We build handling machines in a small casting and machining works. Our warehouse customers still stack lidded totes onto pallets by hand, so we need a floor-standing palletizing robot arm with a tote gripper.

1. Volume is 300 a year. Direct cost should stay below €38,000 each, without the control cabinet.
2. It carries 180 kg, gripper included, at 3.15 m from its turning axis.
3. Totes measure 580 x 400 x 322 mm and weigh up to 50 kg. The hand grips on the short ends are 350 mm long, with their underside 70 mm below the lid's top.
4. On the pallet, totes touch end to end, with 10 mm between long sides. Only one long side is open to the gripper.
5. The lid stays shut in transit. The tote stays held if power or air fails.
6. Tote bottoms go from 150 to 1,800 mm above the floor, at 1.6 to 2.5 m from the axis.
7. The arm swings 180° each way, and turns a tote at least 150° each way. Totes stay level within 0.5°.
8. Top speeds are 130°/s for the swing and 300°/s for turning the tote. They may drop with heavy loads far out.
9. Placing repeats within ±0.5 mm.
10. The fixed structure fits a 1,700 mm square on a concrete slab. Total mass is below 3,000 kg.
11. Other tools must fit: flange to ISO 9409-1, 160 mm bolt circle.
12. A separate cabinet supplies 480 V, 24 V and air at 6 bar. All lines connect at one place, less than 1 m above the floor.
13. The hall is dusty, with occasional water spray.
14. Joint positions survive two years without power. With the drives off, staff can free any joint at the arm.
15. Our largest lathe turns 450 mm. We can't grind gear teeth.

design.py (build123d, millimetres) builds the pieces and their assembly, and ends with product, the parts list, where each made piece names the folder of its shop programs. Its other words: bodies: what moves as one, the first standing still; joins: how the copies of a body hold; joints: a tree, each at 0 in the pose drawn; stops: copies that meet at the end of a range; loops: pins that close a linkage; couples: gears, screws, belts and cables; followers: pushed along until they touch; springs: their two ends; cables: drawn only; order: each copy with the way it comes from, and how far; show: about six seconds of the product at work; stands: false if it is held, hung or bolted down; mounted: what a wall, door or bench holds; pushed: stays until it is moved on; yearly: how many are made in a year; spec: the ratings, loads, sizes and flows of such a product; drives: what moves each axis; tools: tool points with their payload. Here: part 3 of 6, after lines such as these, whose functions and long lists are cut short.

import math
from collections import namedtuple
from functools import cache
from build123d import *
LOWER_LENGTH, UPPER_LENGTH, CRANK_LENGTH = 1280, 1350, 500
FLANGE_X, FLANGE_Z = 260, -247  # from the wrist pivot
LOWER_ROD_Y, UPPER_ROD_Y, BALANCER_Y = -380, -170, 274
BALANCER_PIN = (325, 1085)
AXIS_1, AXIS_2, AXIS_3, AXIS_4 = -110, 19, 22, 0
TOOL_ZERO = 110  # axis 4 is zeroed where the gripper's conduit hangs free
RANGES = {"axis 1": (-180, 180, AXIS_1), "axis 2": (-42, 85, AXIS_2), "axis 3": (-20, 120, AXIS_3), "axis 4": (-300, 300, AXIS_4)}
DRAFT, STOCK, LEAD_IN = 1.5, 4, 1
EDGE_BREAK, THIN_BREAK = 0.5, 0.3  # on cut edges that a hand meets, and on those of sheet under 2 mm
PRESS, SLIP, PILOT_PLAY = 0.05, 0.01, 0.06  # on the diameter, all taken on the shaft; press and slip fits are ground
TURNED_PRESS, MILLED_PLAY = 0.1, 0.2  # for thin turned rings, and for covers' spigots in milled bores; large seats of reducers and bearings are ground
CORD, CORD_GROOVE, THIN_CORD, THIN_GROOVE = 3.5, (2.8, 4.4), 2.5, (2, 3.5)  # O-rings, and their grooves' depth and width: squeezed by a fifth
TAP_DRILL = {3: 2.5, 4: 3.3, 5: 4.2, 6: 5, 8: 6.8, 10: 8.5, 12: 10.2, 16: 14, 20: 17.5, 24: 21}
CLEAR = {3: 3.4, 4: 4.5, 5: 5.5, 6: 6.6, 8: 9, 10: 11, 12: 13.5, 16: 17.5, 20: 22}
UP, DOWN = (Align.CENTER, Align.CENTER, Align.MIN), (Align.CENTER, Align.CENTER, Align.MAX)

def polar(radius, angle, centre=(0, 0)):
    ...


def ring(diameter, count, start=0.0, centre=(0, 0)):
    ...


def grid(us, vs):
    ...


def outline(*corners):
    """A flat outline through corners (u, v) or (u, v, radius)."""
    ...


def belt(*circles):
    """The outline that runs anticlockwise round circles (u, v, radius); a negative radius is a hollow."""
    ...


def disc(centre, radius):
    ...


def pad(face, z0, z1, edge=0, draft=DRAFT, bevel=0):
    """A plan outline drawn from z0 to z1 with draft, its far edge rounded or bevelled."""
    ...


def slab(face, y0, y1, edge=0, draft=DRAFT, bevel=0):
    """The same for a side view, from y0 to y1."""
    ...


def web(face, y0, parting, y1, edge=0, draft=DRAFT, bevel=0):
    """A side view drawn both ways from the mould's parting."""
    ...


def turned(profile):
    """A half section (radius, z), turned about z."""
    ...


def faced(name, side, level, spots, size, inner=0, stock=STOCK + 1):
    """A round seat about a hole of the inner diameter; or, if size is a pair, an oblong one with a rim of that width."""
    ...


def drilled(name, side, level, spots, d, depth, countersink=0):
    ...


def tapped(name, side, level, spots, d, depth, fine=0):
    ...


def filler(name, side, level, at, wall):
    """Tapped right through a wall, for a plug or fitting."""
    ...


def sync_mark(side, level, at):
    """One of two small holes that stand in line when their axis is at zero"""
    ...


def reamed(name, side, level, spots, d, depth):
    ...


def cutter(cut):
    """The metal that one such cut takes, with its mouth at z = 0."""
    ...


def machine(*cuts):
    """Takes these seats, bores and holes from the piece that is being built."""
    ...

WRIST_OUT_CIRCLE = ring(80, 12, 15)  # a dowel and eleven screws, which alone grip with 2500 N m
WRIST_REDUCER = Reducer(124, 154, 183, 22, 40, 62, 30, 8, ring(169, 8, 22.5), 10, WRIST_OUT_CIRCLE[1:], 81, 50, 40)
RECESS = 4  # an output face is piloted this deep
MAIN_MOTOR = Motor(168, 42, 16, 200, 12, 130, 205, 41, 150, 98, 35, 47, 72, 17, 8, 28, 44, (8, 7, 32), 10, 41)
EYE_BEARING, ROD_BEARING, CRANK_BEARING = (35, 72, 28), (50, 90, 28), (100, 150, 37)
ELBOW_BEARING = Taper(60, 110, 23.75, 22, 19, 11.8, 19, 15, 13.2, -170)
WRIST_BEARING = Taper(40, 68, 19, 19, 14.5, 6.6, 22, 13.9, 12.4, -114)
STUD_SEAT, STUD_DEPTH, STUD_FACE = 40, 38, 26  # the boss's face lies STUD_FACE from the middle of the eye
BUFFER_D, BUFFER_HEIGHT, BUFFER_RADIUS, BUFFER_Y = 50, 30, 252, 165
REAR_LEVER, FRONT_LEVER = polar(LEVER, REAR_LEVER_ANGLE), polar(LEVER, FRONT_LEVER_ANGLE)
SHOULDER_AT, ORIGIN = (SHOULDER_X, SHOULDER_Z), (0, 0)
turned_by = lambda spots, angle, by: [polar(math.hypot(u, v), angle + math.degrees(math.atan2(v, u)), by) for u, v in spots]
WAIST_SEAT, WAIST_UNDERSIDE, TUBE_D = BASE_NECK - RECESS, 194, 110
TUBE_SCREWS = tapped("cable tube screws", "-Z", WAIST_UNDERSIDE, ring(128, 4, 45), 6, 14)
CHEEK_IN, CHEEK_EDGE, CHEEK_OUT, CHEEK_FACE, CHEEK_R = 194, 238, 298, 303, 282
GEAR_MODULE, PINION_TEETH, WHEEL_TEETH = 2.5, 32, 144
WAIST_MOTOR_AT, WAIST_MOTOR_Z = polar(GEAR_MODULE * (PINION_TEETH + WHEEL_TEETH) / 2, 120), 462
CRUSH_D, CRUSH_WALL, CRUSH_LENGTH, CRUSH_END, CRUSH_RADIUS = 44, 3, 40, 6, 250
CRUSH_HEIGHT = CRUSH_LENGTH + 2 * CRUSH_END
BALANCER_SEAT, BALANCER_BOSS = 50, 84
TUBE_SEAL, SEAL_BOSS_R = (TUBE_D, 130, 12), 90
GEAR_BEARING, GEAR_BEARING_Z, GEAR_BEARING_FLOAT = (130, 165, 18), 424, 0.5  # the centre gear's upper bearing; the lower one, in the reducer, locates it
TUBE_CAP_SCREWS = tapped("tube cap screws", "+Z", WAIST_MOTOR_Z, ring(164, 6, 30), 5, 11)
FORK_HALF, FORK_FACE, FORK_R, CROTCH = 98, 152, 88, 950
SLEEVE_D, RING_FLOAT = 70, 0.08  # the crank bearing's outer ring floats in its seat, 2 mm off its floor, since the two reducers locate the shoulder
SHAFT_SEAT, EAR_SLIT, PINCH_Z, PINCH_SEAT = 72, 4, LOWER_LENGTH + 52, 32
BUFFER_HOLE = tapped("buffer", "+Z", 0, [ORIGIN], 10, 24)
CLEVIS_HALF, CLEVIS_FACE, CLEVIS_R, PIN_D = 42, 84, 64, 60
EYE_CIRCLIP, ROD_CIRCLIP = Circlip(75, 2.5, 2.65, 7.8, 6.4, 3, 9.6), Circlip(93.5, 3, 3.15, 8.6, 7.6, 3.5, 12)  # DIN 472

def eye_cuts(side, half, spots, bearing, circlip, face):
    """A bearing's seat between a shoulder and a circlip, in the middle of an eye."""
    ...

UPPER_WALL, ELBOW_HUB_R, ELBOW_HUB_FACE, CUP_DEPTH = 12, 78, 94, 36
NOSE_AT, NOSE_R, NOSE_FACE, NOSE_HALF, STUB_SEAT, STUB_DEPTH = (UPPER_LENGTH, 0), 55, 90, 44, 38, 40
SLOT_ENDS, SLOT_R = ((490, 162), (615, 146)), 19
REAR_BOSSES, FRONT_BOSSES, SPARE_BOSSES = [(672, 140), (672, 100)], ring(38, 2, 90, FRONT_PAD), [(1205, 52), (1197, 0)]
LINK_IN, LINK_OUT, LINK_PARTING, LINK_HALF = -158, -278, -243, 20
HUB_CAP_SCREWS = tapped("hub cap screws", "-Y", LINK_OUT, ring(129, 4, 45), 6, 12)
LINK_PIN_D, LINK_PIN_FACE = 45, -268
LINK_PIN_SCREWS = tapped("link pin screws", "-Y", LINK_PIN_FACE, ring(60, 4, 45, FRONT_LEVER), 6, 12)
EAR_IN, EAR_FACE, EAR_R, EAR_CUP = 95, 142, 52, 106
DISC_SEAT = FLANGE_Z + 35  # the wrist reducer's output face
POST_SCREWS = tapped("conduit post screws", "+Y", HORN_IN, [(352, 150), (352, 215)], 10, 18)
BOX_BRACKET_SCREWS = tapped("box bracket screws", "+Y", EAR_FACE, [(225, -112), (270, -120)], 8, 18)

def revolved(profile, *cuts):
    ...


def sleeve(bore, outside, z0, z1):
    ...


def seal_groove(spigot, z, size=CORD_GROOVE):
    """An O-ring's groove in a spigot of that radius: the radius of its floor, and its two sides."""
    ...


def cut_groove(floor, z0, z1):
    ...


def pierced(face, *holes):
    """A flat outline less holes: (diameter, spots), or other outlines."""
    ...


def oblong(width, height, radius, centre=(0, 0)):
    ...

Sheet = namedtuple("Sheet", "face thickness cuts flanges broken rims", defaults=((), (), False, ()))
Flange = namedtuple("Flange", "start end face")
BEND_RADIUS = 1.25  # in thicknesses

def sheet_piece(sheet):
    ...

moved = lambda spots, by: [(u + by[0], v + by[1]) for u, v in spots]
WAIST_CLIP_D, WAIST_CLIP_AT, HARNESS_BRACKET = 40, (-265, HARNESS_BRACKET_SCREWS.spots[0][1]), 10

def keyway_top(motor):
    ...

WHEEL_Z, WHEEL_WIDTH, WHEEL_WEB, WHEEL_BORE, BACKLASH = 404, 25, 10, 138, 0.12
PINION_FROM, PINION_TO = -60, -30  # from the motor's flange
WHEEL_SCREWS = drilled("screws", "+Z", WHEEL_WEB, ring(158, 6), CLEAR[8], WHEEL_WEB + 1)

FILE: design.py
CENTRE_GEAR_THREADS = tapped("screws", "+Z", WHEEL_Z - WAIST_SEAT, WHEEL_SCREWS.spots, 8, 21)
tip_radius = lambda teeth: GEAR_MODULE * (teeth + 2) / 2
WHEEL_PROFILE = [(WHEEL_BORE / 2 + 1, 0), (tip_radius(WHEEL_TEETH), 0), (tip_radius(WHEEL_TEETH), WHEEL_WIDTH), (162, WHEEL_WIDTH), (156, WHEEL_WEB), (WHEEL_BORE / 2, WHEEL_WEB), (WHEEL_BORE / 2, 1)]
PINION_PROFILE = [(19, PINION_FROM), (tip_radius(PINION_TEETH), PINION_FROM), (tip_radius(PINION_TEETH), PINION_TO), (26, PINION_TO), (26, -MAIN_MOTOR.shoulder - 1), (25, -MAIN_MOTOR.shoulder),
                  (MAIN_MOTOR.shaft / 2 + 0.5, -MAIN_MOTOR.shoulder), (MAIN_MOTOR.shaft / 2, -MAIN_MOTOR.shoulder - 0.5), (MAIN_MOTOR.shaft / 2, -MAIN_MOTOR.tip - 1), (19, -MAIN_MOTOR.tip - 1)]
RETAINER = 7
RETAINER_PROFILE = [(5.25, 0), (17.5, 0), (18, 0.5), (18, RETAINER - 0.5), (17.5, RETAINER), (5.25, RETAINER)]
TUBE_LENGTH, TUBE_R = WAIST_MOTOR_Z - 3 - WAIST_UNDERSIDE, (TUBE_D - 0.1) / 2
TUBE_PROFILE = [(53, -8), (74, -8), (74, 0), (TUBE_R, 0), (TUBE_R, TUBE_LENGTH - 4), (TUBE_R - 1.5, TUBE_LENGTH), (51, TUBE_LENGTH), (49, TUBE_LENGTH - 3), (49, -4)]
TUBE_RING_Z = 26
TUBE_GROOVE = seal_groove(TUBE_D / 2, TUBE_RING_Z, THIN_GROOVE)
TUBE_HOLES = drilled("screws", "-Z", -8, TUBE_SCREWS.spots, CLEAR[6], 9)
# A rubber disc on the frame shuts the tube's mouth round the nine cables; its cap squeezes it by 15%, and the bundle twists below it
TUBE_CABLES, LANE_ANGLES = (8, 13, 13, 8, 8, 8, 8, 13, 11), (15, 61, 127, 173, 208, 243, 278, 324)  # eight lie round the last, which is on the axis
HARNESS_SLEEVE, TWIST_BEND = 1.5, 200  # the sleeve's wall, and the radius of the free bend from the waist clip into the tube
PACKED_D, SPREAD_D = WAIST_CLIP_D - 2 * HARNESS_SLEEVE, 48  # over the cables: in the clip, and in the seal, with 4 mm of rubber between them
PACKED_LANES, SEAL_LANES = [[*[polar((across - d) / 2, angle) for d, angle in zip(TUBE_CABLES, LANE_ANGLES)], ORIGIN] for across in (PACKED_D, SPREAD_D)]
HARNESS_SEAL_D, HARNESS_SEAL, TUBE_CAP_RECESS, TUBE_CAP = 148, 8, 6.8, 11
TUBE_CAP_PROFILE = [(HARNESS_SEAL_D / 2 + 1, 0), (SEAL_BOSS_R - 1, 0), (SEAL_BOSS_R - 1, TUBE_CAP - 1), (SEAL_BOSS_R - 2, TUBE_CAP), (48, TUBE_CAP), (45, TUBE_CAP - 3), (45, TUBE_CAP_RECESS),
                    (HARNESS_SEAL_D / 2, TUBE_CAP_RECESS), (HARNESS_SEAL_D / 2, 1)]
TUBE_CAP_HOLES = drilled("screws", "+Z", TUBE_CAP, TUBE_CAP_SCREWS.spots, CLEAR[5], TUBE_CAP + 1)


def tooth_gaps(teeth, z0, z1):
    """Cuts involute teeth of 20 degrees into the blank that is being built."""
    pitch, angle = GEAR_MODULE * teeth / 2, math.radians(20)
    base, root, tip = pitch * math.cos(angle), pitch - 1.25 * GEAR_MODULE, pitch + 1.1 * GEAR_MODULE
    involute = lambda a: math.tan(a) - a
    half_gap = lambda r: math.degrees(math.pi / 2 / teeth + BACKLASH / 2 / pitch - involute(angle) + involute(math.acos(min(base / r, 1))))
    low, high = [[polar(r, way * half_gap(r)) for r in (root, pitch, tip)] for way in (-1, 1)]
    gap = Face(Wire([Edge.make_three_point_arc(*low), Edge.make_line(low[2], high[2]), Edge.make_three_point_arc(*high[::-1]), Edge.make_line(high[0], low[0])]))
    add([Rot(0, 0, 360 * (k + 0.5) / teeth) * Solid.extrude(Pos(0, 0, z0) * gap, (0, 0, z1 - z0)) for k in range(teeth)], mode=Mode.SUBTRACT, clean=False)


def make_waist_gear():
    with BuildPart() as wheel:
        revolve(Plane.XZ * outline(*WHEEL_PROFILE), axis=Axis.Z)
        machine(WHEEL_SCREWS)
        tooth_gaps(WHEEL_TEETH, -1, WHEEL_WIDTH + 1)
    return wheel.part


def make_waist_pinion():
    with BuildPart() as pinion:
        revolve(Plane.XZ * outline(*PINION_PROFILE), axis=Axis.Z)
        Box(keyway_top(MAIN_MOTOR), MAIN_MOTOR.key[0], -PINION_FROM, align=(Align.MIN, Align.CENTER, Align.MAX), mode=Mode.SUBTRACT)
        tooth_gaps(PINION_TEETH, PINION_FROM - 1, PINION_TO + 1)
    return pinion.part


def make_pinion_retainer():
    return revolved(RETAINER_PROFILE)


def make_centre_gear():
    """The hollow input of the waist reducer, which carries the waist gear between its two ball bearings. The collar at its foot stands for the lower one,
    the k5 journal at its top takes the upper one, and its shank runs 1 mm clear."""
    flange, shoulder, spigot, journal = WHEEL_Z - WAIST_SEAT, GEAR_BEARING_Z - WAIST_SEAT, (WHEEL_BORE - 2 * SLIP) / 2, (GEAR_BEARING[0] + 0.02) / 2
    top = shoulder + GEAR_BEARING[2] - 1
    return revolved([(59, 40), (73, 40), (73, 52), (68, 52), (68, flange - 18), (90, flange - 18), (90, flange), (spigot, flange), (spigot, shoulder), (journal, shoulder),
                     (journal, top - 1.5), (journal - 0.7, top), (59, top)], CENTRE_GEAR_THREADS)


def make_gear_bearing_ring(outer):
    """The inner ring has the envelope of its balls."""
    bore, outside, width = GEAR_BEARING
    track, ball, ring_depth = (bore + outside) / 4, 10.3, 5
    with BuildPart() as bearing:
        add(turned(sleeve(outside - 2 * ring_depth, outside, 0, width) if outer else sleeve(bore, bore + 2 * ring_depth, 0, width)))
        with Locations((0, 0, width / 2)):
            Torus(track, ball / 2 + 0.04 * outer, mode=Mode.SUBTRACT if outer else Mode.ADD)
    return bearing.part


def harness_seal():
    """A knife slits it from the rim to each hole, so that it closes round cables that have their plugs on; the slits aren't drawn"""
    return Sheet(pierced(disc(ORIGIN, HARNESS_SEAL_D / 2), *[(d, [at]) for d, at in zip(TUBE_CABLES, SEAL_LANES)]), HARNESS_SEAL)


def make_harness_seal():
    return sheet_piece(harness_seal())


def make_tube_cap():
    return revolved(TUBE_CAP_PROFILE, TUBE_CAP_HOLES)


def make_cable_tube():
    with BuildPart() as tube:
        revolve(Plane.XZ * outline(*TUBE_PROFILE), axis=Axis.Z)
        cut_groove(*TUBE_GROOVE)
        machine(TUBE_HOLES)
    return tube.part


# ---------------------------------------------------------------- pivots
def make_spherical_ring(size, outer):
    bore, outside, width = size
    race = outside / 2 - 0.13 * (outside - bore)
    with BuildPart() as bearing:
        if outer:
            Cylinder(outside / 2, width)
            chamfer(bearing.edges().filter_by(GeomType.CIRCLE), 1)
            Sphere(race + 0.04, mode=Mode.SUBTRACT)
        else:  # with its two rows of rollers and its seals
            Cylinder(race, width)
            Sphere(race, mode=Mode.INTERSECT)
            Cylinder(bore / 2, width, mode=Mode.SUBTRACT)
            add(turned(sleeve(bore + 12, outside, -1, 1)), mode=Mode.SUBTRACT)
    return bearing.part


def make_taper_cup(taper):
    race = lambda z: 0.04 + (z - taper.apex) * math.tan(math.radians(taper.angle))
    return revolved([(race(0), 0), (taper.outside / 2, 0, 1), (taper.outside / 2, taper.cup), (race(taper.cup), taper.cup)])


def make_taper_cone(taper):
    """With the envelope of its rollers."""
    race = lambda z: (z - taper.apex) * math.tan(math.radians(taper.angle))
    front, low, high = taper.width - taper.cone, taper.width - 0.87 * taper.cone, taper.cup - 1
    return revolved([(taper.bore / 2, front), (race(low) - 0.9 * taper.roller, front), (race(low) - 0.9 * taper.roller, low + 2), (race(low), low), (race(high), high),
                     (race(high) - 0.65 * taper.roller, high + 2), (race(high) - 0.65 * taper.roller, taper.width), (taper.bore / 2, taper.width, 1)])


def make_circlip(clip):
    rim = clip.groove / 2
    with BuildPart() as circlip:
        with BuildSketch():
            Circle(rim)
            with Locations((0, -0.2 * clip.back)):
                Circle(rim - 0.8 * clip.back, mode=Mode.SUBTRACT)
            with Locations((0, -rim)):
                Rectangle(clip.gap + 4 * clip.hole, 2 * clip.lug + 2)
            Circle(rim, mode=Mode.INTERSECT)
            Rectangle(clip.gap, 2 * rim, align=(Align.CENTER, Align.MAX), mode=Mode.SUBTRACT)
            with Locations(*[(way * (clip.gap / 2 + clip.hole), clip.lug - clip.hole - rim) for way in (-1, 1)]):
                Circle(clip.hole / 2, mode=Mode.SUBTRACT)
        extrude(amount=clip.thickness)
    return circlip.part


# A stud and its cap, from the middle of the eye
EYE_R, EYE_HALF, EYE_STEM, EYE_STEM_D, EYE_SPIGOT = 48, 22, 85, 50, 16
JOURNAL_R, RING_HALF, COLLAR_R = (EYE_BEARING[0] - SLIP) / 2, EYE_BEARING[2] / 2, 23
STUD_END = [(COLLAR_R, -RING_HALF), (JOURNAL_R, -RING_HALF), (JOURNAL_R, RING_HALF - 1.5), (JOURNAL_R - 1, RING_HALF - 0.5), (0, RING_HALF - 0.5)]
# One screw through retainer and stud clamps the inner ring and draws the collar onto its boss
STUD_R, STUD_FOOT, STUD_BORE = (STUD_SEAT + PRESS) / 2, -STUD_FACE - STUD_DEPTH, TAP_DRILL[16]
STUD_THREAD = tapped("puller thread", "+Z", RING_HALF - 0.5, [ORIGIN], 16, 20)
STUD_PROFILE = [(STUD_BORE / 2, STUD_FOOT), (STUD_R - 1, STUD_FOOT), (STUD_R, STUD_FOOT + 2), (STUD_R, -STUD_FACE), (COLLAR_R, -STUD_FACE), *STUD_END[:-1], (STUD_BORE / 2, STUD_THREAD.level)]
# Behind the wrist's horn that screw ends in a keeper, flat enough for the upper arm to pass
KEEPER_R, KEEPER = 26, 12
KEEPER_PROFILE = [(0, 0), (KEEPER_R - 0.5, 0), (KEEPER_R, 0.5), (KEEPER_R, KEEPER - 1), (KEEPER_R - 1, KEEPER), (0, KEEPER)]
KEEPER_THREAD, KEEPER_HOLES = tapped("stud screw", "+Z", KEEPER, [ORIGIN], 12, KEEPER + 6), drilled("pin spanner holes", "+Z", KEEPER, ring(36, 2), 5, 5)
# The balancer's stud is pressed right through the cheek from inside, with 90 MPa against 58 from the springs; its cap screw clamps the cheek between its head and the spacer
BALANCER_STUD_R, BALANCER_HEAD_Z = (BALANCER_SEAT + 0.08) / 2, CHEEK_IN - BALANCER_Y
BALANCER_STUD_PROFILE = [(0, BALANCER_HEAD_Z - 3), (30, BALANCER_HEAD_Z - 3), (30, BALANCER_HEAD_Z), (BALANCER_STUD_R, BALANCER_HEAD_Z), (BALANCER_STUD_R, -STUD_FACE - 3), (BALANCER_STUD_R - 0.7, -STUD_FACE - 1.5),
                         (21, -STUD_FACE - 1.5), (21, -22), (JOURNAL_R, -19), (JOURNAL_R, RING_HALF - 3), (JOURNAL_R - 1, RING_HALF - 2), (0, RING_HALF - 2)]
BALANCER_STUD_THREAD = tapped("cap screw", "+Z", RING_HALF - 2, [ORIGIN], 12, 26)
STUD_SPACER_PROFILE = [(21.3, -STUD_FACE), (29.5, -STUD_FACE), (29.5, -18), (COLLAR_R, -RING_HALF), (17.7, -RING_HALF), (17.7, -17.5), (21.3, -17.5)]
# The upper rod's pin draws out of the elbow link, so that the rod comes off by itself
LINK_PIN_R, LINK_PIN_SEAT, LINK_PIN_FLANGE = (LINK_PIN_D - SLIP) / 2, LINK_PIN_FACE - UPPER_ROD_Y, 7
LINK_PIN_PROFILE = [(0, LINK_PIN_SEAT - LINK_PIN_FLANGE), (36, LINK_PIN_SEAT - LINK_PIN_FLANGE), (37, LINK_PIN_SEAT - LINK_PIN_FLANGE + 1), (37, LINK_PIN_SEAT), (LINK_PIN_R, LINK_PIN_SEAT),
                    (LINK_PIN_R, -RING_HALF - 2), (LINK_PIN_R - 0.7, -RING_HALF), *STUD_END[1:]]
LINK_PIN_THREAD = tapped("cap screw", "+Z", RING_HALF - 0.5, [ORIGIN], 12, 26)
LINK_PIN_HOLES = drilled("screws", "-Z", LINK_PIN_SEAT - LINK_PIN_FLANGE, moved(LINK_PIN_SCREWS.spots, [-c for c in FRONT_LEVER]), CLEAR[6], LINK_PIN_FLANGE + 1)
EYE_CAP_TOP = 31
EYE_CAP_PROFILE = [(6.75, RING_HALF), (COLLAR_R, RING_HALF), (COLLAR_R, 27), (27, 27), (27, EYE_CAP_TOP - 1), (26, EYE_CAP_TOP), (13.45, EYE_CAP_TOP), (6.75, EYE_CAP_TOP - 6.7)]
ROD_TUBE, ROD_TUBE_WALL = 42, 4  # the eyes are bored after welding, to the arms' centres within 0.1
# On the levelling rods a retainer clamps the inner ring, under a cover that is screwed to the eye
ROD_COVER = 4
ROD_COVER_SCREWS = tapped("cover screws", "+Y", EYE_HALF, ring(85, 4, 45), 4, 8)
ROD_COVER_HOLES = drilled("screws", "+Z", ROD_COVER, ROD_COVER_SCREWS.spots, CLEAR[4], ROD_COVER + 1)
ROD_COVER_PROFILE = [(0, 1.5), (25, 1.5), (25, 0), (47, 0), (47, ROD_COVER - 0.5), (46.5, ROD_COVER), (26, ROD_COVER), (24, ROD_COVER + 4), (0, ROD_COVER + 4)]
RING_RETAINER_PROFILE = [(6.75, RING_HALF), (COLLAR_R, RING_HALF), (COLLAR_R, EYE_HALF - 0.5), (COLLAR_R - 0.5, EYE_HALF), (13.45, EYE_HALF), (6.75, EYE_HALF - 6.7)]
EYE_CUTS = [*eye_cuts("+Y", EYE_HALF, [ORIGIN], EYE_BEARING, EYE_CIRCLIP, 2 * EYE_R + 2), ROD_COVER_SCREWS]


def make_stud():
    return revolved(STUD_PROFILE, STUD_THREAD)


def make_stud_keeper():
    return revolved(KEEPER_PROFILE, KEEPER_THREAD, KEEPER_HOLES)


def make_balancer_stud():
    return revolved(BALANCER_STUD_PROFILE, BALANCER_STUD_THREAD)


def make_stud_spacer():
    return revolved(STUD_SPACER_PROFILE)


def make_link_pin():
    return revolved(LINK_PIN_PROFILE, LINK_PIN_THREAD, LINK_PIN_HOLES)


def make_eye_cap():
    return revolved(EYE_CAP_PROFILE)


def eye_ring():
    """Covers the bearing in each of the balancer's eyes, round the cap."""
    return Sheet(pierced(disc(ORIGIN, EYE_R), (2 * COLLAR_R + 3, [ORIGIN]), (CLEAR[4], ROD_COVER_SCREWS.spots)), ROD_COVER)


def make_eye_ring():
    return sheet_piece(eye_ring())


def make_ring_retainer():
    return revolved(RING_RETAINER_PROFILE)


def make_rod_cover():
    return revolved(ROD_COVER_PROFILE, ROD_COVER_HOLES)


@cache
def rod_eye_casting():
    spigot = ROD_TUBE / 2 - ROD_TUBE_WALL - 0.6
    with BuildPart() as eye:
        add(web(disc(ORIGIN, EYE_R), -EYE_HALF, 0, EYE_HALF + STOCK - 1, 3))
        add(turned([(0, 38), (20, 38), (20, 54, 8), (EYE_STEM_D / 2, 66, 8), (EYE_STEM_D / 2, EYE_STEM - 0.5), (spigot, EYE_STEM), (spigot, EYE_STEM + EYE_SPIGOT - 1, 2), (0, EYE_STEM + EYE_SPIGOT)]))
        add(slab(disc(ORIGIN, EYE_BEARING[1] / 2 - STOCK), -40, 40, draft=0), mode=Mode.SUBTRACT)
    return eye.part


def make_rod_eye():
    with BuildPart() as eye:
        add(rod_eye_casting())
        machine(*EYE_CUTS)
    return eye.part


def make_lower_rod_tube():
    return revolved(sleeve(ROD_TUBE - 2 * ROD_TUBE_WALL, ROD_TUBE, EYE_STEM, LOWER_LENGTH - EYE_STEM))


def make_upper_rod_tube():
    return revolved(sleeve(ROD_TUBE - 2 * ROD_TUBE_WALL, ROD_TUBE, EYE_STEM, UPPER_LENGTH - EYE_STEM))


# The drive rod's pins: a screw draws pin and bush together on the bearing's inner ring
PIN_R, BUSH_R, PIN_JOURNAL, PIN_END, PIN_HEAD = (PIN_D + PRESS) / 2, (PIN_D - PILOT_PLAY) / 2, (ROD_BEARING[0] - SLIP) / 2, -60, CLEVIS_FACE + 7
PIN_PROFILE = [(0, PIN_END), (PIN_JOURNAL - 1, PIN_END), (PIN_JOURNAL, PIN_END + 2), (PIN_JOURNAL, ROD_BEARING[2] / 2), (PIN_R - 1, ROD_BEARING[2] / 2), (PIN_R, ROD_BEARING[2] / 2 + 2),
               (PIN_R, CLEVIS_FACE), (37, CLEVIS_FACE), (37, PIN_HEAD - 1), (36, PIN_HEAD), (0, PIN_HEAD)]
PIN_CUTS = [tapped("draw screw", "-Z", PIN_END, [ORIGIN], 12, 28), tapped("puller thread", "+Z", PIN_HEAD, [ORIGIN], 16, 24)]
BUSH_BORE = ROD_BEARING[0] / 2 + 0.02
BUSH_PROFILE = [(BUSH_BORE + 0.5, ROD_BEARING[2] / 2), (BUSH_R - 1, ROD_BEARING[2] / 2), (BUSH_R, ROD_BEARING[2] / 2 + 1), (BUSH_R, CLEVIS_FACE + 0.5), (37, CLEVIS_FACE + 0.5), (37, PIN_HEAD - 1),
                (36, PIN_HEAD), (13.45, PIN_HEAD), (6.75, PIN_HEAD - 6.7), (6.75, 2 - PIN_END), (BUSH_BORE, 2 - PIN_END), (BUSH_BORE, ROD_BEARING[2] / 2 + 0.5)]


def make_clevis_pin():
    return revolved(PIN_PROFILE, *PIN_CUTS)


def make_clevis_bush():
    return revolved(BUSH_PROFILE)


# The elbow shaft, along the robot's y: one nut sets both pairs of taper roller bearings, and the left end carries the balancer
ELBOW_CONE = ELBOW_HUB_FACE - CUP_DEPTH + ELBOW_BEARING.width
LINK_CONES = (LINK_IN - CUP_DEPTH + ELBOW_BEARING.width, LINK_OUT + CUP_DEPTH - ELBOW_BEARING.width)
ELBOW_SEAL, NUT_THREAD, NUT_HEIGHT, SHAFT_END = (SLEEVE_D, ELBOW_BEARING.outside, 8), (55, 2), 11, -284
SHAFT_R, SHAFT_SEAT_R, THREAD_START = (ELBOW_BEARING.bore - SLIP) / 2, (SHAFT_SEAT + PRESS) / 2, LINK_CONES[1] + 1
SLEEVE_R, SLEEVE_BORE = (SLEEVE_D - 2 * SLIP) / 2, (ELBOW_BEARING.bore + SLIP) / 2  # the left seal's track on the shaft has the sleeve's size, and passes the ear untouched
SHAFT_PROFILE = [(0, SHAFT_END), (NUT_THREAD[0] / 2 - 1.5, SHAFT_END), (NUT_THREAD[0] / 2, SHAFT_END + 1.5), (NUT_THREAD[0] / 2, THREAD_START + 4), (SHAFT_R - 1, THREAD_START + 4), (SHAFT_R, THREAD_START + 5),
                 (SHAFT_R, ELBOW_CONE), (SLEEVE_R - 0.7, ELBOW_CONE), (SLEEVE_R, ELBOW_CONE + 2), (SLEEVE_R, FORK_HALF - 3), (SHAFT_SEAT_R, FORK_HALF), (SHAFT_SEAT_R, FORK_FACE),
                 (42, FORK_FACE), (42, FORK_FACE + 14), (30, BALANCER_Y - STUD_FACE), (COLLAR_R, BALANCER_Y - STUD_FACE), *[(r, BALANCER_Y + z) for r, z in STUD_END]]
SHAFT_THREAD = tapped("cap screw", "+Z", BALANCER_Y + RING_HALF - 0.5, [ORIGIN], 12, 26)
SLEEVE_PROFILE = [(SLEEVE_BORE + 0.5, LINK_CONES[0]), (SLEEVE_R - 0.7, LINK_CONES[0]), (SLEEVE_R, LINK_CONES[0] + 2), (SLEEVE_R, -ELBOW_CONE - 2), (SLEEVE_R - 0.7, -ELBOW_CONE),
                  (SLEEVE_BORE + 0.5, -ELBOW_CONE), (SLEEVE_BORE, -ELBOW_CONE - 0.5), (SLEEVE_BORE, LINK_CONES[0] + 0.5)]
HUB_CAP_R, HUB_CAP_RIM = (ELBOW_BEARING.outside - MILLED_PLAY) / 2, 7
HUB_CAP_PROFILE = [(50, -8), (HUB_CAP_R - 0.7, -8), (HUB_CAP_R, -6.5), (HUB_CAP_R, 0), (72, 0), (72, HUB_CAP_RIM - 1), (71, HUB_CAP_RIM), (57, HUB_CAP_RIM), (54, 14), (0, 14), (0, 10), (50, 10)]
HUB_CAP_HOLES = drilled("screws", "+Z", HUB_CAP_RIM, HUB_CAP_SCREWS.spots, CLEAR[6], HUB_CAP_RIM + 1)


def make_elbow_shaft():
    return revolved(SHAFT_PROFILE, SHAFT_THREAD)


def make_elbow_sleeve():
    return revolved(SLEEVE_PROFILE)


def make_hub_cap():
    return revolved(HUB_CAP_PROFILE, HUB_CAP_HOLES)


def make_shaft_nut():
    """In the size of KM 11, with a friction ring."""
    with BuildPart() as nut:
        add(turned([(NUT_THREAD[0] / 2, 0), (34, 0), (37.5, 2), (37.5, NUT_HEIGHT), (NUT_THREAD[0] / 2, NUT_HEIGHT)]))
        with PolarLocations(37.5, 4):
            Box(6, 7, 30, mode=Mode.SUBTRACT)
    return nut.part


# The wrist turns on two stub shafts, each pressed into a prong of the upper arm. A bolt through the prong clamps a retainer and a shim on the stub's end: the shim sets the bearings, and is changed with the stub in place
SHIM = (25.1, 35, 1)
STUB_R, STUB_FOOT, CONE_FACE = (WRIST_BEARING.bore - 2 * SLIP) / 2, NOSE_FACE - STUB_DEPTH, EAR_CUP + WRIST_BEARING.width
STUB_END, STUB_TOP, STUB_SEAT_R, STUB_RECESS = CONE_FACE - SHIM[2], CONE_FACE + 7, (STUB_SEAT + PRESS) / 2, 25
STUB_PROFILE = [(6.25, STUB_FOOT), (STUB_SEAT_R - 0.7, STUB_FOOT), (STUB_SEAT_R, STUB_FOOT + 1.5), (STUB_SEAT_R, NOSE_FACE + 0.5), (STUB_R, NOSE_FACE + 3.5), (STUB_R, STUB_END - 1), (STUB_R - 0.5, STUB_END),
                (STUB_RECESS / 2 + 0.5, STUB_END), (STUB_RECESS / 2, STUB_END - 0.5), (STUB_RECESS / 2, STUB_END - 4), (6.25, STUB_END - 4)]
STUB_THREAD = tapped("puller thread", "+Z", STUB_END, [ORIGIN], 16, 32)
STUB_SPIGOT_R = (STUB_RECESS - 0.1) / 2
STUB_RETAINER_PROFILE = [(6.75, STUB_END - 3), (STUB_SPIGOT_R - 0.5, STUB_END - 3), (STUB_SPIGOT_R, STUB_END - 2.5), (STUB_SPIGOT_R, CONE_FACE), (24, CONE_FACE), (24, STUB_TOP - 1), (23, STUB_TOP),
                         (13.45, STUB_TOP), (6.75, STUB_TOP - 6.7)]
EAR_CAP_R = (WRIST_BEARING.outside + TURNED_PRESS) / 2
EAR_CAP_PROFILE = [(0, 0), (30, 0), (30, -8), (EAR_CAP_R - 0.7, -8), (EAR_CAP_R, -6.5), (EAR_CAP_R, 0), (40, 0), (44, 1.5), (44, 4), (43, 5), (0, 5)]  # prised off by the bevel under its rim


def make_wrist_shaft():
    return revolved(STUB_PROFILE, STUB_THREAD)


def make_wrist_retainer():
    return revolved(STUB_RETAINER_PROFILE)


def make_wrist_cap():
    return revolved(EAR_CAP_PROFILE)


# The tool flange: ISO 9409-1-160-11-M12
DISC_R, DISC_HEIGHT, TOOL_PILOT, TOOL_CIRCLE = 112, DISC_SEAT - FLANGE_Z, 100, ring(160, 12)
DISC_PROFILE = [(TOOL_PILOT / 2 + 1, 0), (100, 0), (100, 3), (DISC_R - 2, 3), (DISC_R, 5), (DISC_R, DISC_HEIGHT + RECESS - 2), (DISC_R - 2, DISC_HEIGHT + RECESS),
                (WRIST_REDUCER.carrier / 2 + 1, DISC_HEIGHT + RECESS), (WRIST_REDUCER.carrier / 2, DISC_HEIGHT + RECESS - 1), (WRIST_REDUCER.carrier / 2, DISC_HEIGHT), (0, DISC_HEIGHT),
                (0, 8), (TOOL_PILOT / 2, 8), (TOOL_PILOT / 2, 1)]
WRIST_DRAIN = filler("oil drain", "-Z", 8, ORIGIN, DISC_HEIGHT - 8)  # reached through the gripper's deck
TOOL_SCREWS = tapped("tool screws", "-Z", 0, TOOL_CIRCLE[1:], 12, 24)
DISC_SCREWS = faced("screw heads", "-Z", 19, WRIST_REDUCER.out_holes, 18, stock=12)
DISC_CUTS = [drilled("reducer screws", "-Z", 8, WRIST_REDUCER.out_holes, CLEAR[10], DISC_HEIGHT - 7), DISC_SCREWS, TOOL_SCREWS, reamed("tool dowel", "-Z", 0, TOOL_CIRCLE[:1], 12, 14),
             reamed("reducer dowel", "-Z", 8, WRIST_OUT_CIRCLE[:1], 10, DISC_HEIGHT - 7)]
DISC_MARK, DISC_MARK_SEAT = sync_mark("+Z", 0, ORIGIN), Plane((*polar(DISC_R, -TOOL_ZERO), DISC_HEIGHT - 6), z_dir=(*polar(1, -TOOL_ZERO), 0))


def make_turning_disc():
    with BuildPart() as flange:
        revolve(Plane.XZ * outline(*DISC_PROFILE), axis=Axis.Z)
        machine(*DISC_CUTS, WRIST_DRAIN)
        add(DISC_MARK_SEAT * cutter(DISC_MARK), mode=Mode.SUBTRACT)
    return flange.part


def make_buffer():
    return revolved([*shank(BUFFER_HOLE.d, 20), (BUFFER_HOLE.d / 2, 0), (BUFFER_D / 2, 0), (BUFFER_D / 2, BUFFER_HEIGHT, 4), (0, BUFFER_HEIGHT)])


# The crush cup and its cap, from the lug's face
CRUSH_BORE_R, CRUSH_RIM = CRUSH_D / 2 - CRUSH_WALL, CRUSH_END + CRUSH_LENGTH
CRUSH_CUP_PROFILE = [(CLEAR[10] / 2, 0), (CRUSH_D / 2 - 0.5, 0), (CRUSH_D / 2, 0.5), (CRUSH_D / 2, CRUSH_RIM), (CRUSH_BORE_R + 0.5, CRUSH_RIM), (CRUSH_BORE_R, CRUSH_RIM - 0.5), (CRUSH_BORE_R, CRUSH_END),
                     (CLEAR[10] / 2, CRUSH_END)]
CRUSH_CAP_R = CRUSH_BORE_R + PRESS / 2
CRUSH_CAP_PROFILE = [(0, CRUSH_RIM - 5), (CRUSH_CAP_R - 0.5, CRUSH_RIM - 5), (CRUSH_CAP_R, CRUSH_RIM - 4), (CRUSH_CAP_R, CRUSH_RIM), (BUFFER_D / 2, CRUSH_RIM), (BUFFER_D / 2, CRUSH_HEIGHT - 1),
                     (BUFFER_D / 2 - 1, CRUSH_HEIGHT), (0, CRUSH_HEIGHT)]


def make_crush_cup():
    return revolved(CRUSH_CUP_PROFILE)


def make_crush_cap():
    return revolved(CRUSH_CAP_PROFILE)


# ---------------------------------------------------------------- spring balancer, along z from its eye on the elbow shaft
BARREL_D, BARREL_WALL, BARREL_END, HEAD_THICKNESS, END_WALL = 232, 5, 748, 24, 16
BARREL_BORE = BARREL_D - 2 * BARREL_WALL
# The slide has two bearings: the chromed drawbar in a lined bush behind a wiper, and the piston's band in the honed, greased barrel
DRAWBAR_D, DRAWBAR_WALL, PISTON_THICKNESS, GUIDE_FLANGE = 85, 5.5, 20, 10
DRAWBAR_GROUND, CHROME = DRAWBAR_D - 0.08, 0.025  # drawn as ground; plated it is 84.97, in the middle of h8
DRAWBAR_FROM, PISTON_SEAT = 245, 874  # from the drawbar's own eye; the painted socket stays outside the wiper
SPRING_STEP = 6  # each seat has two steps, which centre the springs
PLUG_TOP = PISTON_SEAT - 2 * SPRING_STEP

DRAWBAR_TO, PLUG_R = PLUG_TOP - 10, DRAWBAR_D / 2 - DRAWBAR_WALL - 0.3
BUSH_D, BUSH_LENGTH, WIPER_D, WIPER_WIDTH, BAND = 90, 30, 95, 7, (1.5, 9.7)
BUSH_TO = BARREL_END - WIPER_WIDTH - 3
Coil = namedtuple("Coil", "outside wire turns free hand")
# Together 10 to 21 kN. The wire works between 370 and 610 MPa up to a lean of 60 degrees, and reaches 810 at 85; 51CrV4, ends ground, shot-peened and preset
OUTER_COIL, INNER_COIL = Coil(212, 21, 4.75, 398, "right"), Coil(162, 16, 6.25, 388, "left")
OUTER_STEP_R, INNER_STEP_R = [coil.outside / 2 - coil.wire - 1 for coil in (OUTER_COIL, INNER_COIL)]


def spring_seat(z, way):
    """The steps of a seat whose outer spring stands on z, from the middle outward."""
    return [(INNER_STEP_R - 1, z + 2 * way * SPRING_STEP), (INNER_STEP_R, z + way * SPRING_STEP), (OUTER_STEP_R - 1, z + way * SPRING_STEP), (OUTER_STEP_R, z)]


HEAD_R = (BARREL_BORE - 0.6) / 2
HEAD_PROFILE = [(17, EYE_STEM), (HEAD_R, EYE_STEM), (HEAD_R, EYE_STEM + HEAD_THICKNESS - 1), (HEAD_R - 1, EYE_STEM + HEAD_THICKNESS), (17, EYE_STEM + HEAD_THICKNESS)]
BREATHERS = tapped("breathers", "-Z", EYE_STEM, ring(160, 2), 12, HEAD_THICKNESS + 4)  # two long screws in their place hold the piston while the balancer is changed
HEAD_SCREW_ANGLES, HEAD_SCREW_Z = [22.5 + 45 * k for k in range(8)], EYE_STEM + HEAD_THICKNESS / 2
END_PROFILE = [(BUSH_D / 2 + 1, BUSH_TO - BUSH_LENGTH), (54, BUSH_TO - BUSH_LENGTH), *spring_seat(BARREL_END - END_WALL, -1), (HEAD_R - 1, BARREL_END - END_WALL), (HEAD_R, BARREL_END - END_WALL + 1),
               (HEAD_R, BARREL_END - 10), (BARREL_D / 2, BARREL_END - 10), (BARREL_D / 2, BARREL_END - 4), (BARREL_D / 2 - 4, BARREL_END), (WIPER_D / 2 + 0.5, BARREL_END), (WIPER_D / 2, BARREL_END - 1),
               (WIPER_D / 2, BARREL_END - WIPER_WIDTH), (43.5, BARREL_END - WIPER_WIDTH), (43.5, BUSH_TO), (BUSH_D / 2, BUSH_TO), (BUSH_D / 2, BUSH_TO - BUSH_LENGTH + 2)]
RUN_R = DRAWBAR_D / 2 + 0.3
GUIDE_HALF = [(RUN_R, 34), (RUN_R + 1, 35), (52, 35), *spring_seat(GUIDE_FLANGE / 2, 1), (107, GUIDE_FLANGE / 2), (108, GUIDE_FLANGE / 2 - 1)]  # the ground ends press on it with 3 MPa
GUIDE_PROFILE = [*[(r, -z) for r, z in GUIDE_HALF], *GUIDE_HALF[::-1]]
SOCKET_PROFILE = [(EYE_STEM_D / 2 + 0.8, 68), (DRAWBAR_D / 2 - 2, 68), (DRAWBAR_D / 2 - 0.3, 72), (DRAWBAR_D / 2 - 0.3, DRAWBAR_FROM), (PLUG_R, DRAWBAR_FROM), (PLUG_R, DRAWBAR_FROM + 11),
                  (PLUG_R - 1, DRAWBAR_FROM + 12), (25, DRAWBAR_FROM + 12), (25, EYE_STEM + 25), (17, EYE_STEM + 25), (17, EYE_STEM), (EYE_STEM_D / 2 + 0.8, EYE_STEM)]
PLUG_PROFILE = [(0, DRAWBAR_TO - 24), (PLUG_R - 1, DRAWBAR_TO - 24), (PLUG_R, DRAWBAR_TO - 23), (PLUG_R, DRAWBAR_TO), (DRAWBAR_D / 2 - 1, DRAWBAR_TO), (DRAWBAR_D / 2 - 1, PLUG_TOP - 2),
                (DRAWBAR_D / 2 - 2, PLUG_TOP), (24.9, PLUG_TOP), (24.9, PLUG_TOP + 3), (23.9, PLUG_TOP + 4), (0, PLUG_TOP + 4)]
PLUG_THREAD = tapped("piston bolt", "+Z", PLUG_TOP + 4, [ORIGIN], 20, 44)
PISTON_R, PISTON_BACK, PISTON_BOLT_SEAT = BARREL_BORE / 2 - 0.5, PISTON_SEAT + PISTON_THICKNESS, PISTON_SEAT + 6
PISTON_PROFILE = [(26, PLUG_TOP), *spring_seat(PISTON_SEAT, -1), (PISTON_R - 1, PISTON_SEAT), (PISTON_R, PISTON_SEAT + 1), (PISTON_R, PISTON_BACK - 1), (PISTON_R - 1, PISTON_BACK),
                  (25, PISTON_BACK), (25, PISTON_BOLT_SEAT), (11, PISTON_BOLT_SEAT), (11, PLUG_TOP + 5), (25, PLUG_TOP + 5), (25, PLUG_TOP + 1)]
BAND_GROOVE = (BARREL_BORE / 2 - BAND[0] - 0.1, PISTON_SEAT + 5, PISTON_SEAT + 15)
PISTON_VENTS = drilled("vents", "+Z", PISTON_BACK, ring(106, 4, 45), 10, PISTON_BACK - PLUG_TOP + 1)
HEAD_THREAD, BARREL_HOLE = tapped("barrel screws", "+Z", 0, [ORIGIN], 10, 22), drilled("barrel screws", "+Z", 0, [ORIGIN], 10.5, BARREL_WALL + 2)


def head_screw_seats(radius):
    return [Plane((*polar(radius, a), HEAD_SCREW_Z), z_dir=(*polar(1, a), 0)) for a in HEAD_SCREW_ANGLES]


def make_balancer_barrel():
    with BuildPart() as barrel:
        add(turned(sleeve(BARREL_BORE, BARREL_D, EYE_STEM - 6, BARREL_END - 10)))
        chamfer(barrel.faces().sort_by(Axis.Z)[0].outer_wire().edges(), EDGE_BREAK)
        add([seat * cutter(BARREL_HOLE) for seat in head_screw_seats(BARREL_D / 2)], mode=Mode.SUBTRACT)
    return barrel.part


def make_balancer_head():
    with BuildPart() as head:
        revolve(Plane.XZ * outline(*HEAD_PROFILE), axis=Axis.Z)
        add([seat * cutter(HEAD_THREAD) for seat in head_screw_seats(HEAD_R)], mode=Mode.SUBTRACT)
        machine(BREATHERS)
    return head.part


def make_breather():
    with BuildPart() as breather:
        add(turned([(0, -12), (5, -12), (6, -11), (6, 9, 2), (0, 9)]))
        add(hexagon(17, 5))
    return breather.part


def make_balancer_end():
    return revolved(END_PROFILE)


def make_drawbar_bush():
    """Fitted, its bore is 85.02 to 85.155."""
    return revolved(sleeve(DRAWBAR_D + 0.08, BUSH_D, BUSH_TO - BUSH_LENGTH, BUSH_TO))


def make_wiper():
    r, z = DRAWBAR_GROUND / 2, BARREL_END
    return revolved([(r + 1.5, z - WIPER_WIDTH), (WIPER_D / 2, z - WIPER_WIDTH), (WIPER_D / 2, z), (r + 2.5, z), (r + 1, z + 3), (r, z + 3), (r, z + 2), (r + 1.5, z - 2)])


def make_piston_band():
    floor, z0, _ = BAND_GROOVE
    with BuildPart() as band:
        revolve(Plane.XZ * outline(*sleeve(2 * floor, 2 * (floor + BAND[0]), z0, z0 + BAND[1])), axis=Axis.Z, revolution_arc=357)
    return band.part


def make_spring_guide():
    return revolved(GUIDE_PROFILE)


def make_drawbar():
    return revolved(sleeve(DRAWBAR_D - 2 * DRAWBAR_WALL, DRAWBAR_GROUND, DRAWBAR_FROM, DRAWBAR_TO))


def make_drawbar_socket():
    return revolved(SOCKET_PROFILE)


def make_drawbar_plug():
    return revolved(PLUG_PROFILE, PLUG_THREAD)


def make_piston():
    with BuildPart() as piston:
        revolve(Plane.XZ * outline(*PISTON_PROFILE), axis=Axis.Z)
        cut_groove(*BAND_GROOVE)
        machine(PISTON_VENTS)
    return piston.part


ELBOW_IN_FRAME = polar(LOWER_LENGTH, 90 - AXIS_2, SHOULDER_AT)
BALANCER_SPAN = math.dist(ELBOW_IN_FRAME, BALANCER_PIN)
SHORTEST_SPAN = LOWER_LENGTH - math.dist(SHOULDER_AT, BALANCER_PIN)
LONGEST_SPAN = math.dist(polar(LOWER_LENGTH, 90 - RANGES["axis 2"][1], SHOULDER_AT), BALANCER_PIN)
SPRING_FROM = BALANCER_SPAN - PISTON_SEAT
SPRING_LENGTH = (BARREL_END - END_WALL - SPRING_FROM - GUIDE_FLANGE) / 2
SPRING_STARTS = (SPRING_FROM, SPRING_FROM + SPRING_LENGTH + GUIDE_FLANGE)
INNER_LENGTH = SPRING_LENGTH - 2 * SPRING_STEP


def make_outer_spring():
    return revolved(sleeve(OUTER_COIL.outside - 2 * OUTER_COIL.wire, OUTER_COIL.outside, 0, SPRING_LENGTH))


def make_inner_spring():
    return revolved(sleeve(INNER_COIL.outside - 2 * INNER_COIL.wire, INNER_COIL.outside, 0, INNER_LENGTH))


# ---------------------------------------------------------------- dress pack
BRACKET, CONDUIT_D, CLAMP_CENTRE, CLAMP_EAR = 8, 54, 45, 63
CLAMP_HOLES = [(0, -38), (0, 38)]
ARM_CLAMPS = [((792, 144), -12), ((1108, 165), 12)]  # place and slope
POST_CLAMP, LAMP_TAB, LAMP_HOLE = (445, 305), 354, (45, 34)
BOX_SIZE, BOX_AT, BOX_HOLES = (225, 125, 110), (331, 158, 70), grid((188, 250), (26, 62))


def arm_bracket(bosses, clamp):
    """Drawn in the upper arm's x and z, its outside at z = 0."""
    holes = turned_by(CLAMP_HOLES, clamp[1], clamp[0])
    spots = [bosses[0], bosses[1], *holes] if clamp[0][0] > bosses[0][0] else [bosses[1], holes[1], holes[0]]
    return Sheet(pierced(belt(*[(*at, 24) for at in spots]), (CLEAR[8], bosses)), BRACKET, [tapped("clamp screws", "-Z", 0, holes, 6, BRACKET + 2)])


def rear_conduit_bracket():
    return arm_bracket(REAR_BOSSES, ARM_CLAMPS[0])


def front_conduit_bracket():
    return arm_bracket(FRONT_BOSSES, ARM_CLAMPS[1])


def conduit_post():
    x, z = POST_CLAMP
    face = outline((334, 128, 8), (385, 128, 8), (x + 52, z - 30, 8), (x + 52, z + 24, 8), (x + 30, z + 40), (x + 30, LAMP_TAB), (x - 40, LAMP_TAB), (x - 40, z + 40), (x - 54, z + 20, 8), (334, 235, 8))
    return Sheet(pierced(face, (CLEAR[10], POST_SCREWS.spots)), BRACKET, [tapped("clamp screws", "-Z", 0, turned_by(CLAMP_HOLES, 90, POST_CLAMP), 6, BRACKET + 2)],
                 [Flange((x - 40, LAMP_TAB), (x + 30, LAMP_TAB), pierced(outline((0, 0), (70, 0), (70, 58, 8), (0, 58, 8)), (22.5, [LAMP_HOLE])))])


def box_bracket():
    """Drawn in the tilt housing's x and -z."""
    fold = BOX_AT[0] - (1 + BEND_RADIUS) * BRACKET
    holes = [(z - 8, y - EAR_FACE - (1 + BEND_RADIUS) * BRACKET) for y, z in BOX_HOLES]
    face = outline((200, 128, 12), (295, 142, 12), (fold - 14, 20, 10), (fold - 14, -8), (fold, -8), (fold, -76), (fold - 45, -76, 10), (200, 90, 12))
    return Sheet(pierced(face, (CLEAR[8], [(x, -z) for x, z in BOX_BRACKET_SCREWS.spots])), BRACKET, (),
                 [Flange((fold, -8), (fold, -76), pierced(outline((0, 0), (68, 0), (68, 105, 8), (0, 105, 8)), (7, holes)))])


def slot_grommet():
    """Lines the upper arm's slot where the gripper's cable and hose leave it"""
    return Sheet(pierced(belt(*[(*at, SLOT_R + 0.5) for at in SLOT_ENDS]), belt((500, 161, 9), (555, 154, 9))), UPPER_WALL)


def make_slot_grommet():
    return sheet_piece(slot_grommet())


def make_rear_conduit_bracket():
    return sheet_piece(rear_conduit_bracket())


def make_front_conduit_bracket():
    return sheet_piece(front_conduit_bracket())


def make_conduit_post():
    return sheet_piece(conduit_post())


def make_box_bracket():
    return sheet_piece(box_bracket())


def make_conduit_clamp():
    """The conduit runs along x."""
    with BuildPart() as clamp:
        with BuildSketch(Plane.YZ):
            RectangleRounded(92, CLAMP_EAR, 4, align=(Align.CENTER, Align.MIN))
            with Locations((0, CLAMP_CENTRE)):
                Circle(41)
                Circle(CONDUIT_D / 2 + 1.5, mode=Mode.SUBTRACT)
        extrude(amount=20, both=True)
        machine(faced("screw seats", "+Z", CLAMP_EAR, CLAMP_HOLES, 13, stock=30), drilled("screws", "+Z", CLAMP_EAR, CLAMP_HOLES, CLEAR[6], CLAMP_EAR + 1))
    return clamp.part


BOX_THREADS = [(y - BOX_AT[1], z - BOX_AT[2]) for y, z in BOX_HOLES]


def make_junction_box():
    length, height, depth = BOX_SIZE
    with BuildPart() as box:
        extrude(oblong(length, height, 8), amount=depth - 18)
        extrude(Plane.XY.offset(3) * oblong(length - 6, height - 6, 5), amount=depth, mode=Mode.SUBTRACT)
        with Locations((-20, 0, 3)):
            Box(130, 42, 45, align=UP)  # the terminal rail
        with Locations(*BOX_THREADS):
            Cylinder(7, 16, align=UP)
            Cylinder(3, 13, align=UP, mode=Mode.SUBTRACT)
        add([Plane((x, height / 2 - 1, 45), z_dir=(0, 1, 0)) * hexagon(22, 20) for x in (-90, -60)])  # cable glands
    return box.part


def make_junction_box_lid():
    length, height, depth = BOX_SIZE
    with BuildPart() as lid:
        add(pad(oblong(length - 3, height - 3, 7), depth - 18, depth - 14, draft=0))
        add(pad(oblong(length + 2, height + 2, 9), depth - 14, depth, 4, 0))
        add(pad(oblong(length - 8, height - 8, 5), depth - 18, depth - 3, draft=0), mode=Mode.SUBTRACT)
    return lid.part


def make_lamp():
    return revolved([(0, -22), (11, -22), (11, 0), (17, 0), (17, 36), (15, 36), (15, 60, 10), (0, 60)])


# ---------------------------------------------------------------- tote gripper, from the tool flange; the tines point to -y
ADAPTER, DECK, GRIP_HALF, SIDE, TINE, BAR, BAR_PAD = 20, 15, 250, 10, 15, 12, 8
DECK_Z, TOTE_TOP, TINE_TOP = -ADAPTER - DECK, -355, -425
TOTE_SIZE, TOTE_Y = (580, 400, 322), -198
CYLINDER_SIZE, CYLINDER_Y, CYLINDER_TOP, LIFT = (48, 112, 188), -112, -42, 90
CYLINDER_STROKE = 125  # 35 more than the way down to the lid, so that the air presses on the tote
TINE_SPACER, BARB = 6, 8  # the tines pass the tote's walls by 8 mm, go in low and rise until their barbs stand behind the hand grips
CYLINDER_X, BAR_TOP = GRIP_HALF - CYLINDER_SIZE[0] / 2, TOTE_TOP + BAR_PAD + BAR
CYLINDER_HOLES, BAR_HOLES = grid((CYLINDER_Y - 40, CYLINDER_Y + 40), (-75, -200)), grid((0,), (-22, 22))
DECK_EDGE_SCREWS = [tapped("side plate screws", side, way * GRIP_HALF, grid((-152, -85, -10, 60, 130), (DECK / 2,)), 6, 20) for side, way in (("+X", 1), ("-X", -1))]
TINE_SCREWS = tapped("screws", "+Z", TINE, [(100, -456), (145, -456), (195, -456), (240, -456)], 10, TINE + 3)
TIE_BARS, TIE_D = [(228, -400), (176, -235)], 25
APRON_Y, APRON_TOP, APRON_HEIGHT, APRON = 72, -66, 335, 1.5
APRON_SCREWS = tapped("apron screws", "+Z", SIDE, [(APRON_Y + 17, z) for z in (-85, -240, -385)], 4, SIDE + 2)
VALVE_AT, THROTTLES = (135, -320), [(165, -325), (205, -295)]
VALVE_HOLES, THROTTLE_HOLES = [(-8, -9), (8, -9)], [(0, -13), (0, 13)]
VALVE_SCREWS = tapped("valve screws", "+Z", SIDE, [(VALVE_AT[0] + v, VALVE_AT[1] + u) for u, v in VALVE_HOLES] + [spot for at in THROTTLES for spot in moved(THROTTLE_HOLES, at)], 3, SIDE + 1)
HOLDER_X, HOLDER_FOLD, HOLDER_CLAMP = -18, -236, (-130, -98)
HOLDER_SCREWS = tapped("conduit holder screws", "+Z", DECK, grid((HOLDER_X - 18, HOLDER_X + 18), (-145,)), 8, DECK + 3)
PILOT_R = (TOOL_PILOT - PILOT_PLAY) / 2
ADAPTER_PROFILE = [(30, -ADAPTER - 5), (48.7, -ADAPTER - 5), (49.7, -ADAPTER - 4), (49.7, -ADAPTER), (98, -ADAPTER), (99, 1 - ADAPTER), (99, -1), (98, 0), (PILOT_R, 0), (PILOT_R, 5), (PILOT_R - 1, 6), (30, 6)]
ADAPTER_CUTS = [drilled("tool screws", "+Z", 0, TOOL_CIRCLE[1::2], CLEAR[12], ADAPTER + 1), reamed("dowels", "+Z", 0, TOOL_CIRCLE[::6], 12.02, ADAPTER + 1)]
DECK_DOWELS = [reamed("flange dowel", "+Z", DECK, TOOL_CIRCLE[:1], 12.02, DECK + 1), reamed("adapter dowel", "+Z", DECK, TOOL_CIRCLE[6:7], 12, DECK + 1)]  # reamed with the adapter
TIE_CUTS = [tapped("screws", side, way * GRIP_HALF, [ORIGIN], 8, 22) for side, way in (("+Z", 1), ("-Z", -1))]
SENSOR_Z = -380


def gripper_deck():
    front = [(GRIP_HALF, -172), (192, -172, 12), (128, -118, 50)]
    face = outline(*front, (0, -200, 130), *[(-c[0], *c[1:]) for c in front[::-1]], (-GRIP_HALF, 150), (GRIP_HALF, 150))
    return Sheet(pierced(face, (TOOL_PILOT, [ORIGIN])), DECK, [drilled("tool screws", "+Z", DECK, TOOL_CIRCLE[1::2], CLEAR[12], DECK + 1), *DECK_DOWELS, HOLDER_SCREWS, *DECK_EDGE_SCREWS],
                 broken=True)


def lattice(y, z):
    """Three rows of three triangular windows."""
    windows = []
    for row, column in grid((-1, 0, 1), (-1, 0, 1)):
        way, u, v = 1 if (row + column) % 2 else -1, y + 25 * column, z + 40 * row
        windows.append(outline((u - 17, v - 16 * way, 3), (u + 17, v - 16 * way, 3), (u, v + 16 * way, 3)))
    return windows


def side_plate():
    """Drawn in the gripper's y and z."""
    face = outline((-172, -16, 5), (155, -16, 15), (212, -110, 40), (262, -420, 20), (262, -488, 5), (70, -488, 5), (70, -232, 10), (-172, -232, 5))
    holes = [drilled("deck screws", "+Z", SIDE, [(y, DECK_Z + z) for y, z in DECK_EDGE_SCREWS[0].spots], CLEAR[6], SIDE + 1), drilled("cylinder and tie bar screws", "+Z", SIDE, CYLINDER_HOLES + TIE_BARS, CLEAR[8], SIDE + 1)]
    return Sheet(pierced(face, *lattice(0, -150), *lattice(148, -145), belt((CYLINDER_Y - 12, -175, 6), (CYLINDER_Y - 12, -95, 6)), (CLEAR[10], TINE_SCREWS.spots), (26, [(130, -232), (165, -395)])),
                 SIDE, [*holes, APRON_SCREWS, VALVE_SCREWS], broken=True)


def tine():
    return Sheet(outline((262, TINE_TOP, 5), (-379, TINE_TOP, 2), (-381, TINE_TOP + BARB, 2), (-393, TINE_TOP + BARB, 3), (-400, TINE_TOP - 8, 3), (-394, TINE_TOP - 22, 3),
                         (-130, -458, 200), (50, -488, 60), (262, -488, 5)), TINE, [TINE_SCREWS], broken=True)


def tine_spacer():
    return Sheet(pierced(oblong(180, 56, 5, (170, TINE_SCREWS.spots[0][1])), (CLEAR[10], TINE_SCREWS.spots)), TINE_SPACER)


def clamp_bar():
    return Sheet(oblong(100, 320, 6), BAR, [drilled("screws", "-Z", 0, BAR_HOLES, CLEAR[8], BAR + 1, 18)], broken=True)


def lid_pad():
    return Sheet(pierced(oblong(94, 314, 6), (22, BAR_HOLES)), BAR_PAD)


def apron():
    """Drawn in the gripper's x and -z."""
    bend = (1 + BEND_RADIUS) * APRON
    x, top, bottom = GRIP_HALF - bend, -APRON_TOP, APRON_HEIGHT - APRON_TOP
    lip = lambda along: pierced(outline((0, 0), (APRON_HEIGHT, 0), (APRON_HEIGHT, 22, 3), (0, 22, 3)), (5, [(along(z), y - APRON_Y - bend) for y, z in APRON_SCREWS.spots]))
    return Sheet(pierced(outline((-x, top), (x, top), (x, bottom), (-x, bottom)), (20.5, [(0, -SENSOR_Z)])), APRON, (),
                 [Flange((x, bottom), (x, top), lip(lambda z: bottom + z)), Flange((-x, top), (-x, bottom), lip(lambda z: -z - top))])


def conduit_holder():
    """Drawn upside down, in the gripper's -x and y."""
    left, right = -HOLDER_X - 36, -HOLDER_X + 36
    u, v = right + HOLDER_CLAMP[0], -ADAPTER - BEND_RADIUS * BRACKET - HOLDER_CLAMP[1]
    leg = outline((0, 0), (72, 0), (72, v - 20, 10), (20, v + 22, 15), (u - 50, v + 22, 6), (u - 50, v - 22, 6), (0, v - 22, 8))
    threads = tapped("clamp screws", "-Y", HOLDER_FOLD - (1 + BEND_RADIUS) * BRACKET, [(-HOLDER_CLAMP[0] + step, BRACKET - ADAPTER - HOLDER_CLAMP[1]) for _, step in CLAMP_HOLES], 6, BRACKET + 2)
    return Sheet(pierced(outline((left, HOLDER_FOLD), (right, HOLDER_FOLD), (right, -125, 8), (left, -125, 8)), (CLEAR[8], [(-x, y) for x, y in HOLDER_SCREWS.spots])), BRACKET, [threads],
                 [Flange((right, HOLDER_FOLD), (left, HOLDER_FOLD), leg)])


def make_gripper_deck():
    return sheet_piece(gripper_deck())


def make_side_plate():
    return sheet_piece(side_plate())


def make_tine():
    return sheet_piece(tine())


def make_tine_spacer():
    return sheet_piece(tine_spacer())


def make_clamp_bar():
    return sheet_piece(clamp_bar())


def make_lid_pad():
    return sheet_piece(lid_pad())


def make_apron():
    with BuildPart() as piece:
        add(sheet_piece(apron()))
        lips, ends = piece.edges().filter_by(Axis.Y).group_by(Axis.Z)[-1], piece.edges().filter_by(Axis.X).group_by(SortBy.LENGTH)[-1]
        chamfer(lips + ends, THIN_BREAK)
    return piece.part


def make_conduit_holder():
    return sheet_piece(conduit_holder())


def make_tool_adapter():
    return revolved(ADAPTER_PROFILE, *ADAPTER_CUTS)


def make_tie_bar():
    with BuildPart() as bar:
        Cylinder(TIE_D / 2, 2 * GRIP_HALF)
        machine(*TIE_CUTS)
    return bar.part


GUIDE_RODS, CYLINDER_PORTS, PISTON_TOP = grid((0,), (-39, 39)), (-60, -212), CYLINDER_TOP - 22 - LIFT
SWITCH_LEVELS = (PISTON_TOP - 10, PISTON_TOP - 10 + LIFT)  # clamped and open
SLIDE_THREADS = tapped("bar screws", "-Z", BAR_TOP, BAR_HOLES, 8, 14)
CYLINDER_THREADS = [tapped("screws", "+X", CYLINDER_SIZE[0] / 2, [(y - CYLINDER_Y, z) for y, z in CYLINDER_HOLES], 8, 12),
                    tapped("ports", "-X", -CYLINDER_SIZE[0] / 2, grid((0,), CYLINDER_PORTS), 10, 7, 1), tapped("switch", "-X", -CYLINDER_SIZE[0] / 2, grid((-22, 22), SWITCH_LEVELS), 3, 7)]


def make_cylinder_body():
    """Guided air cylinder, bore 32."""
    bottom, head = CYLINDER_TOP - CYLINDER_SIZE[2], PISTON_TOP + LIFT
    with BuildPart() as body:
        add(pad(oblong(*CYLINDER_SIZE[:2], 3), bottom, CYLINDER_TOP, draft=0))
        add([pad(disc(at, 8.04), bottom, CYLINDER_TOP, draft=0) for at in GUIDE_RODS], mode=Mode.SUBTRACT)
        add(turned([(0, bottom), (8.04, bottom), (8.04, head - 20 - CYLINDER_STROKE), (16, head - 20 - CYLINDER_STROKE), (16, head), (0, head)]), mode=Mode.SUBTRACT)
        machine(*CYLINDER_THREADS)
    return body.part
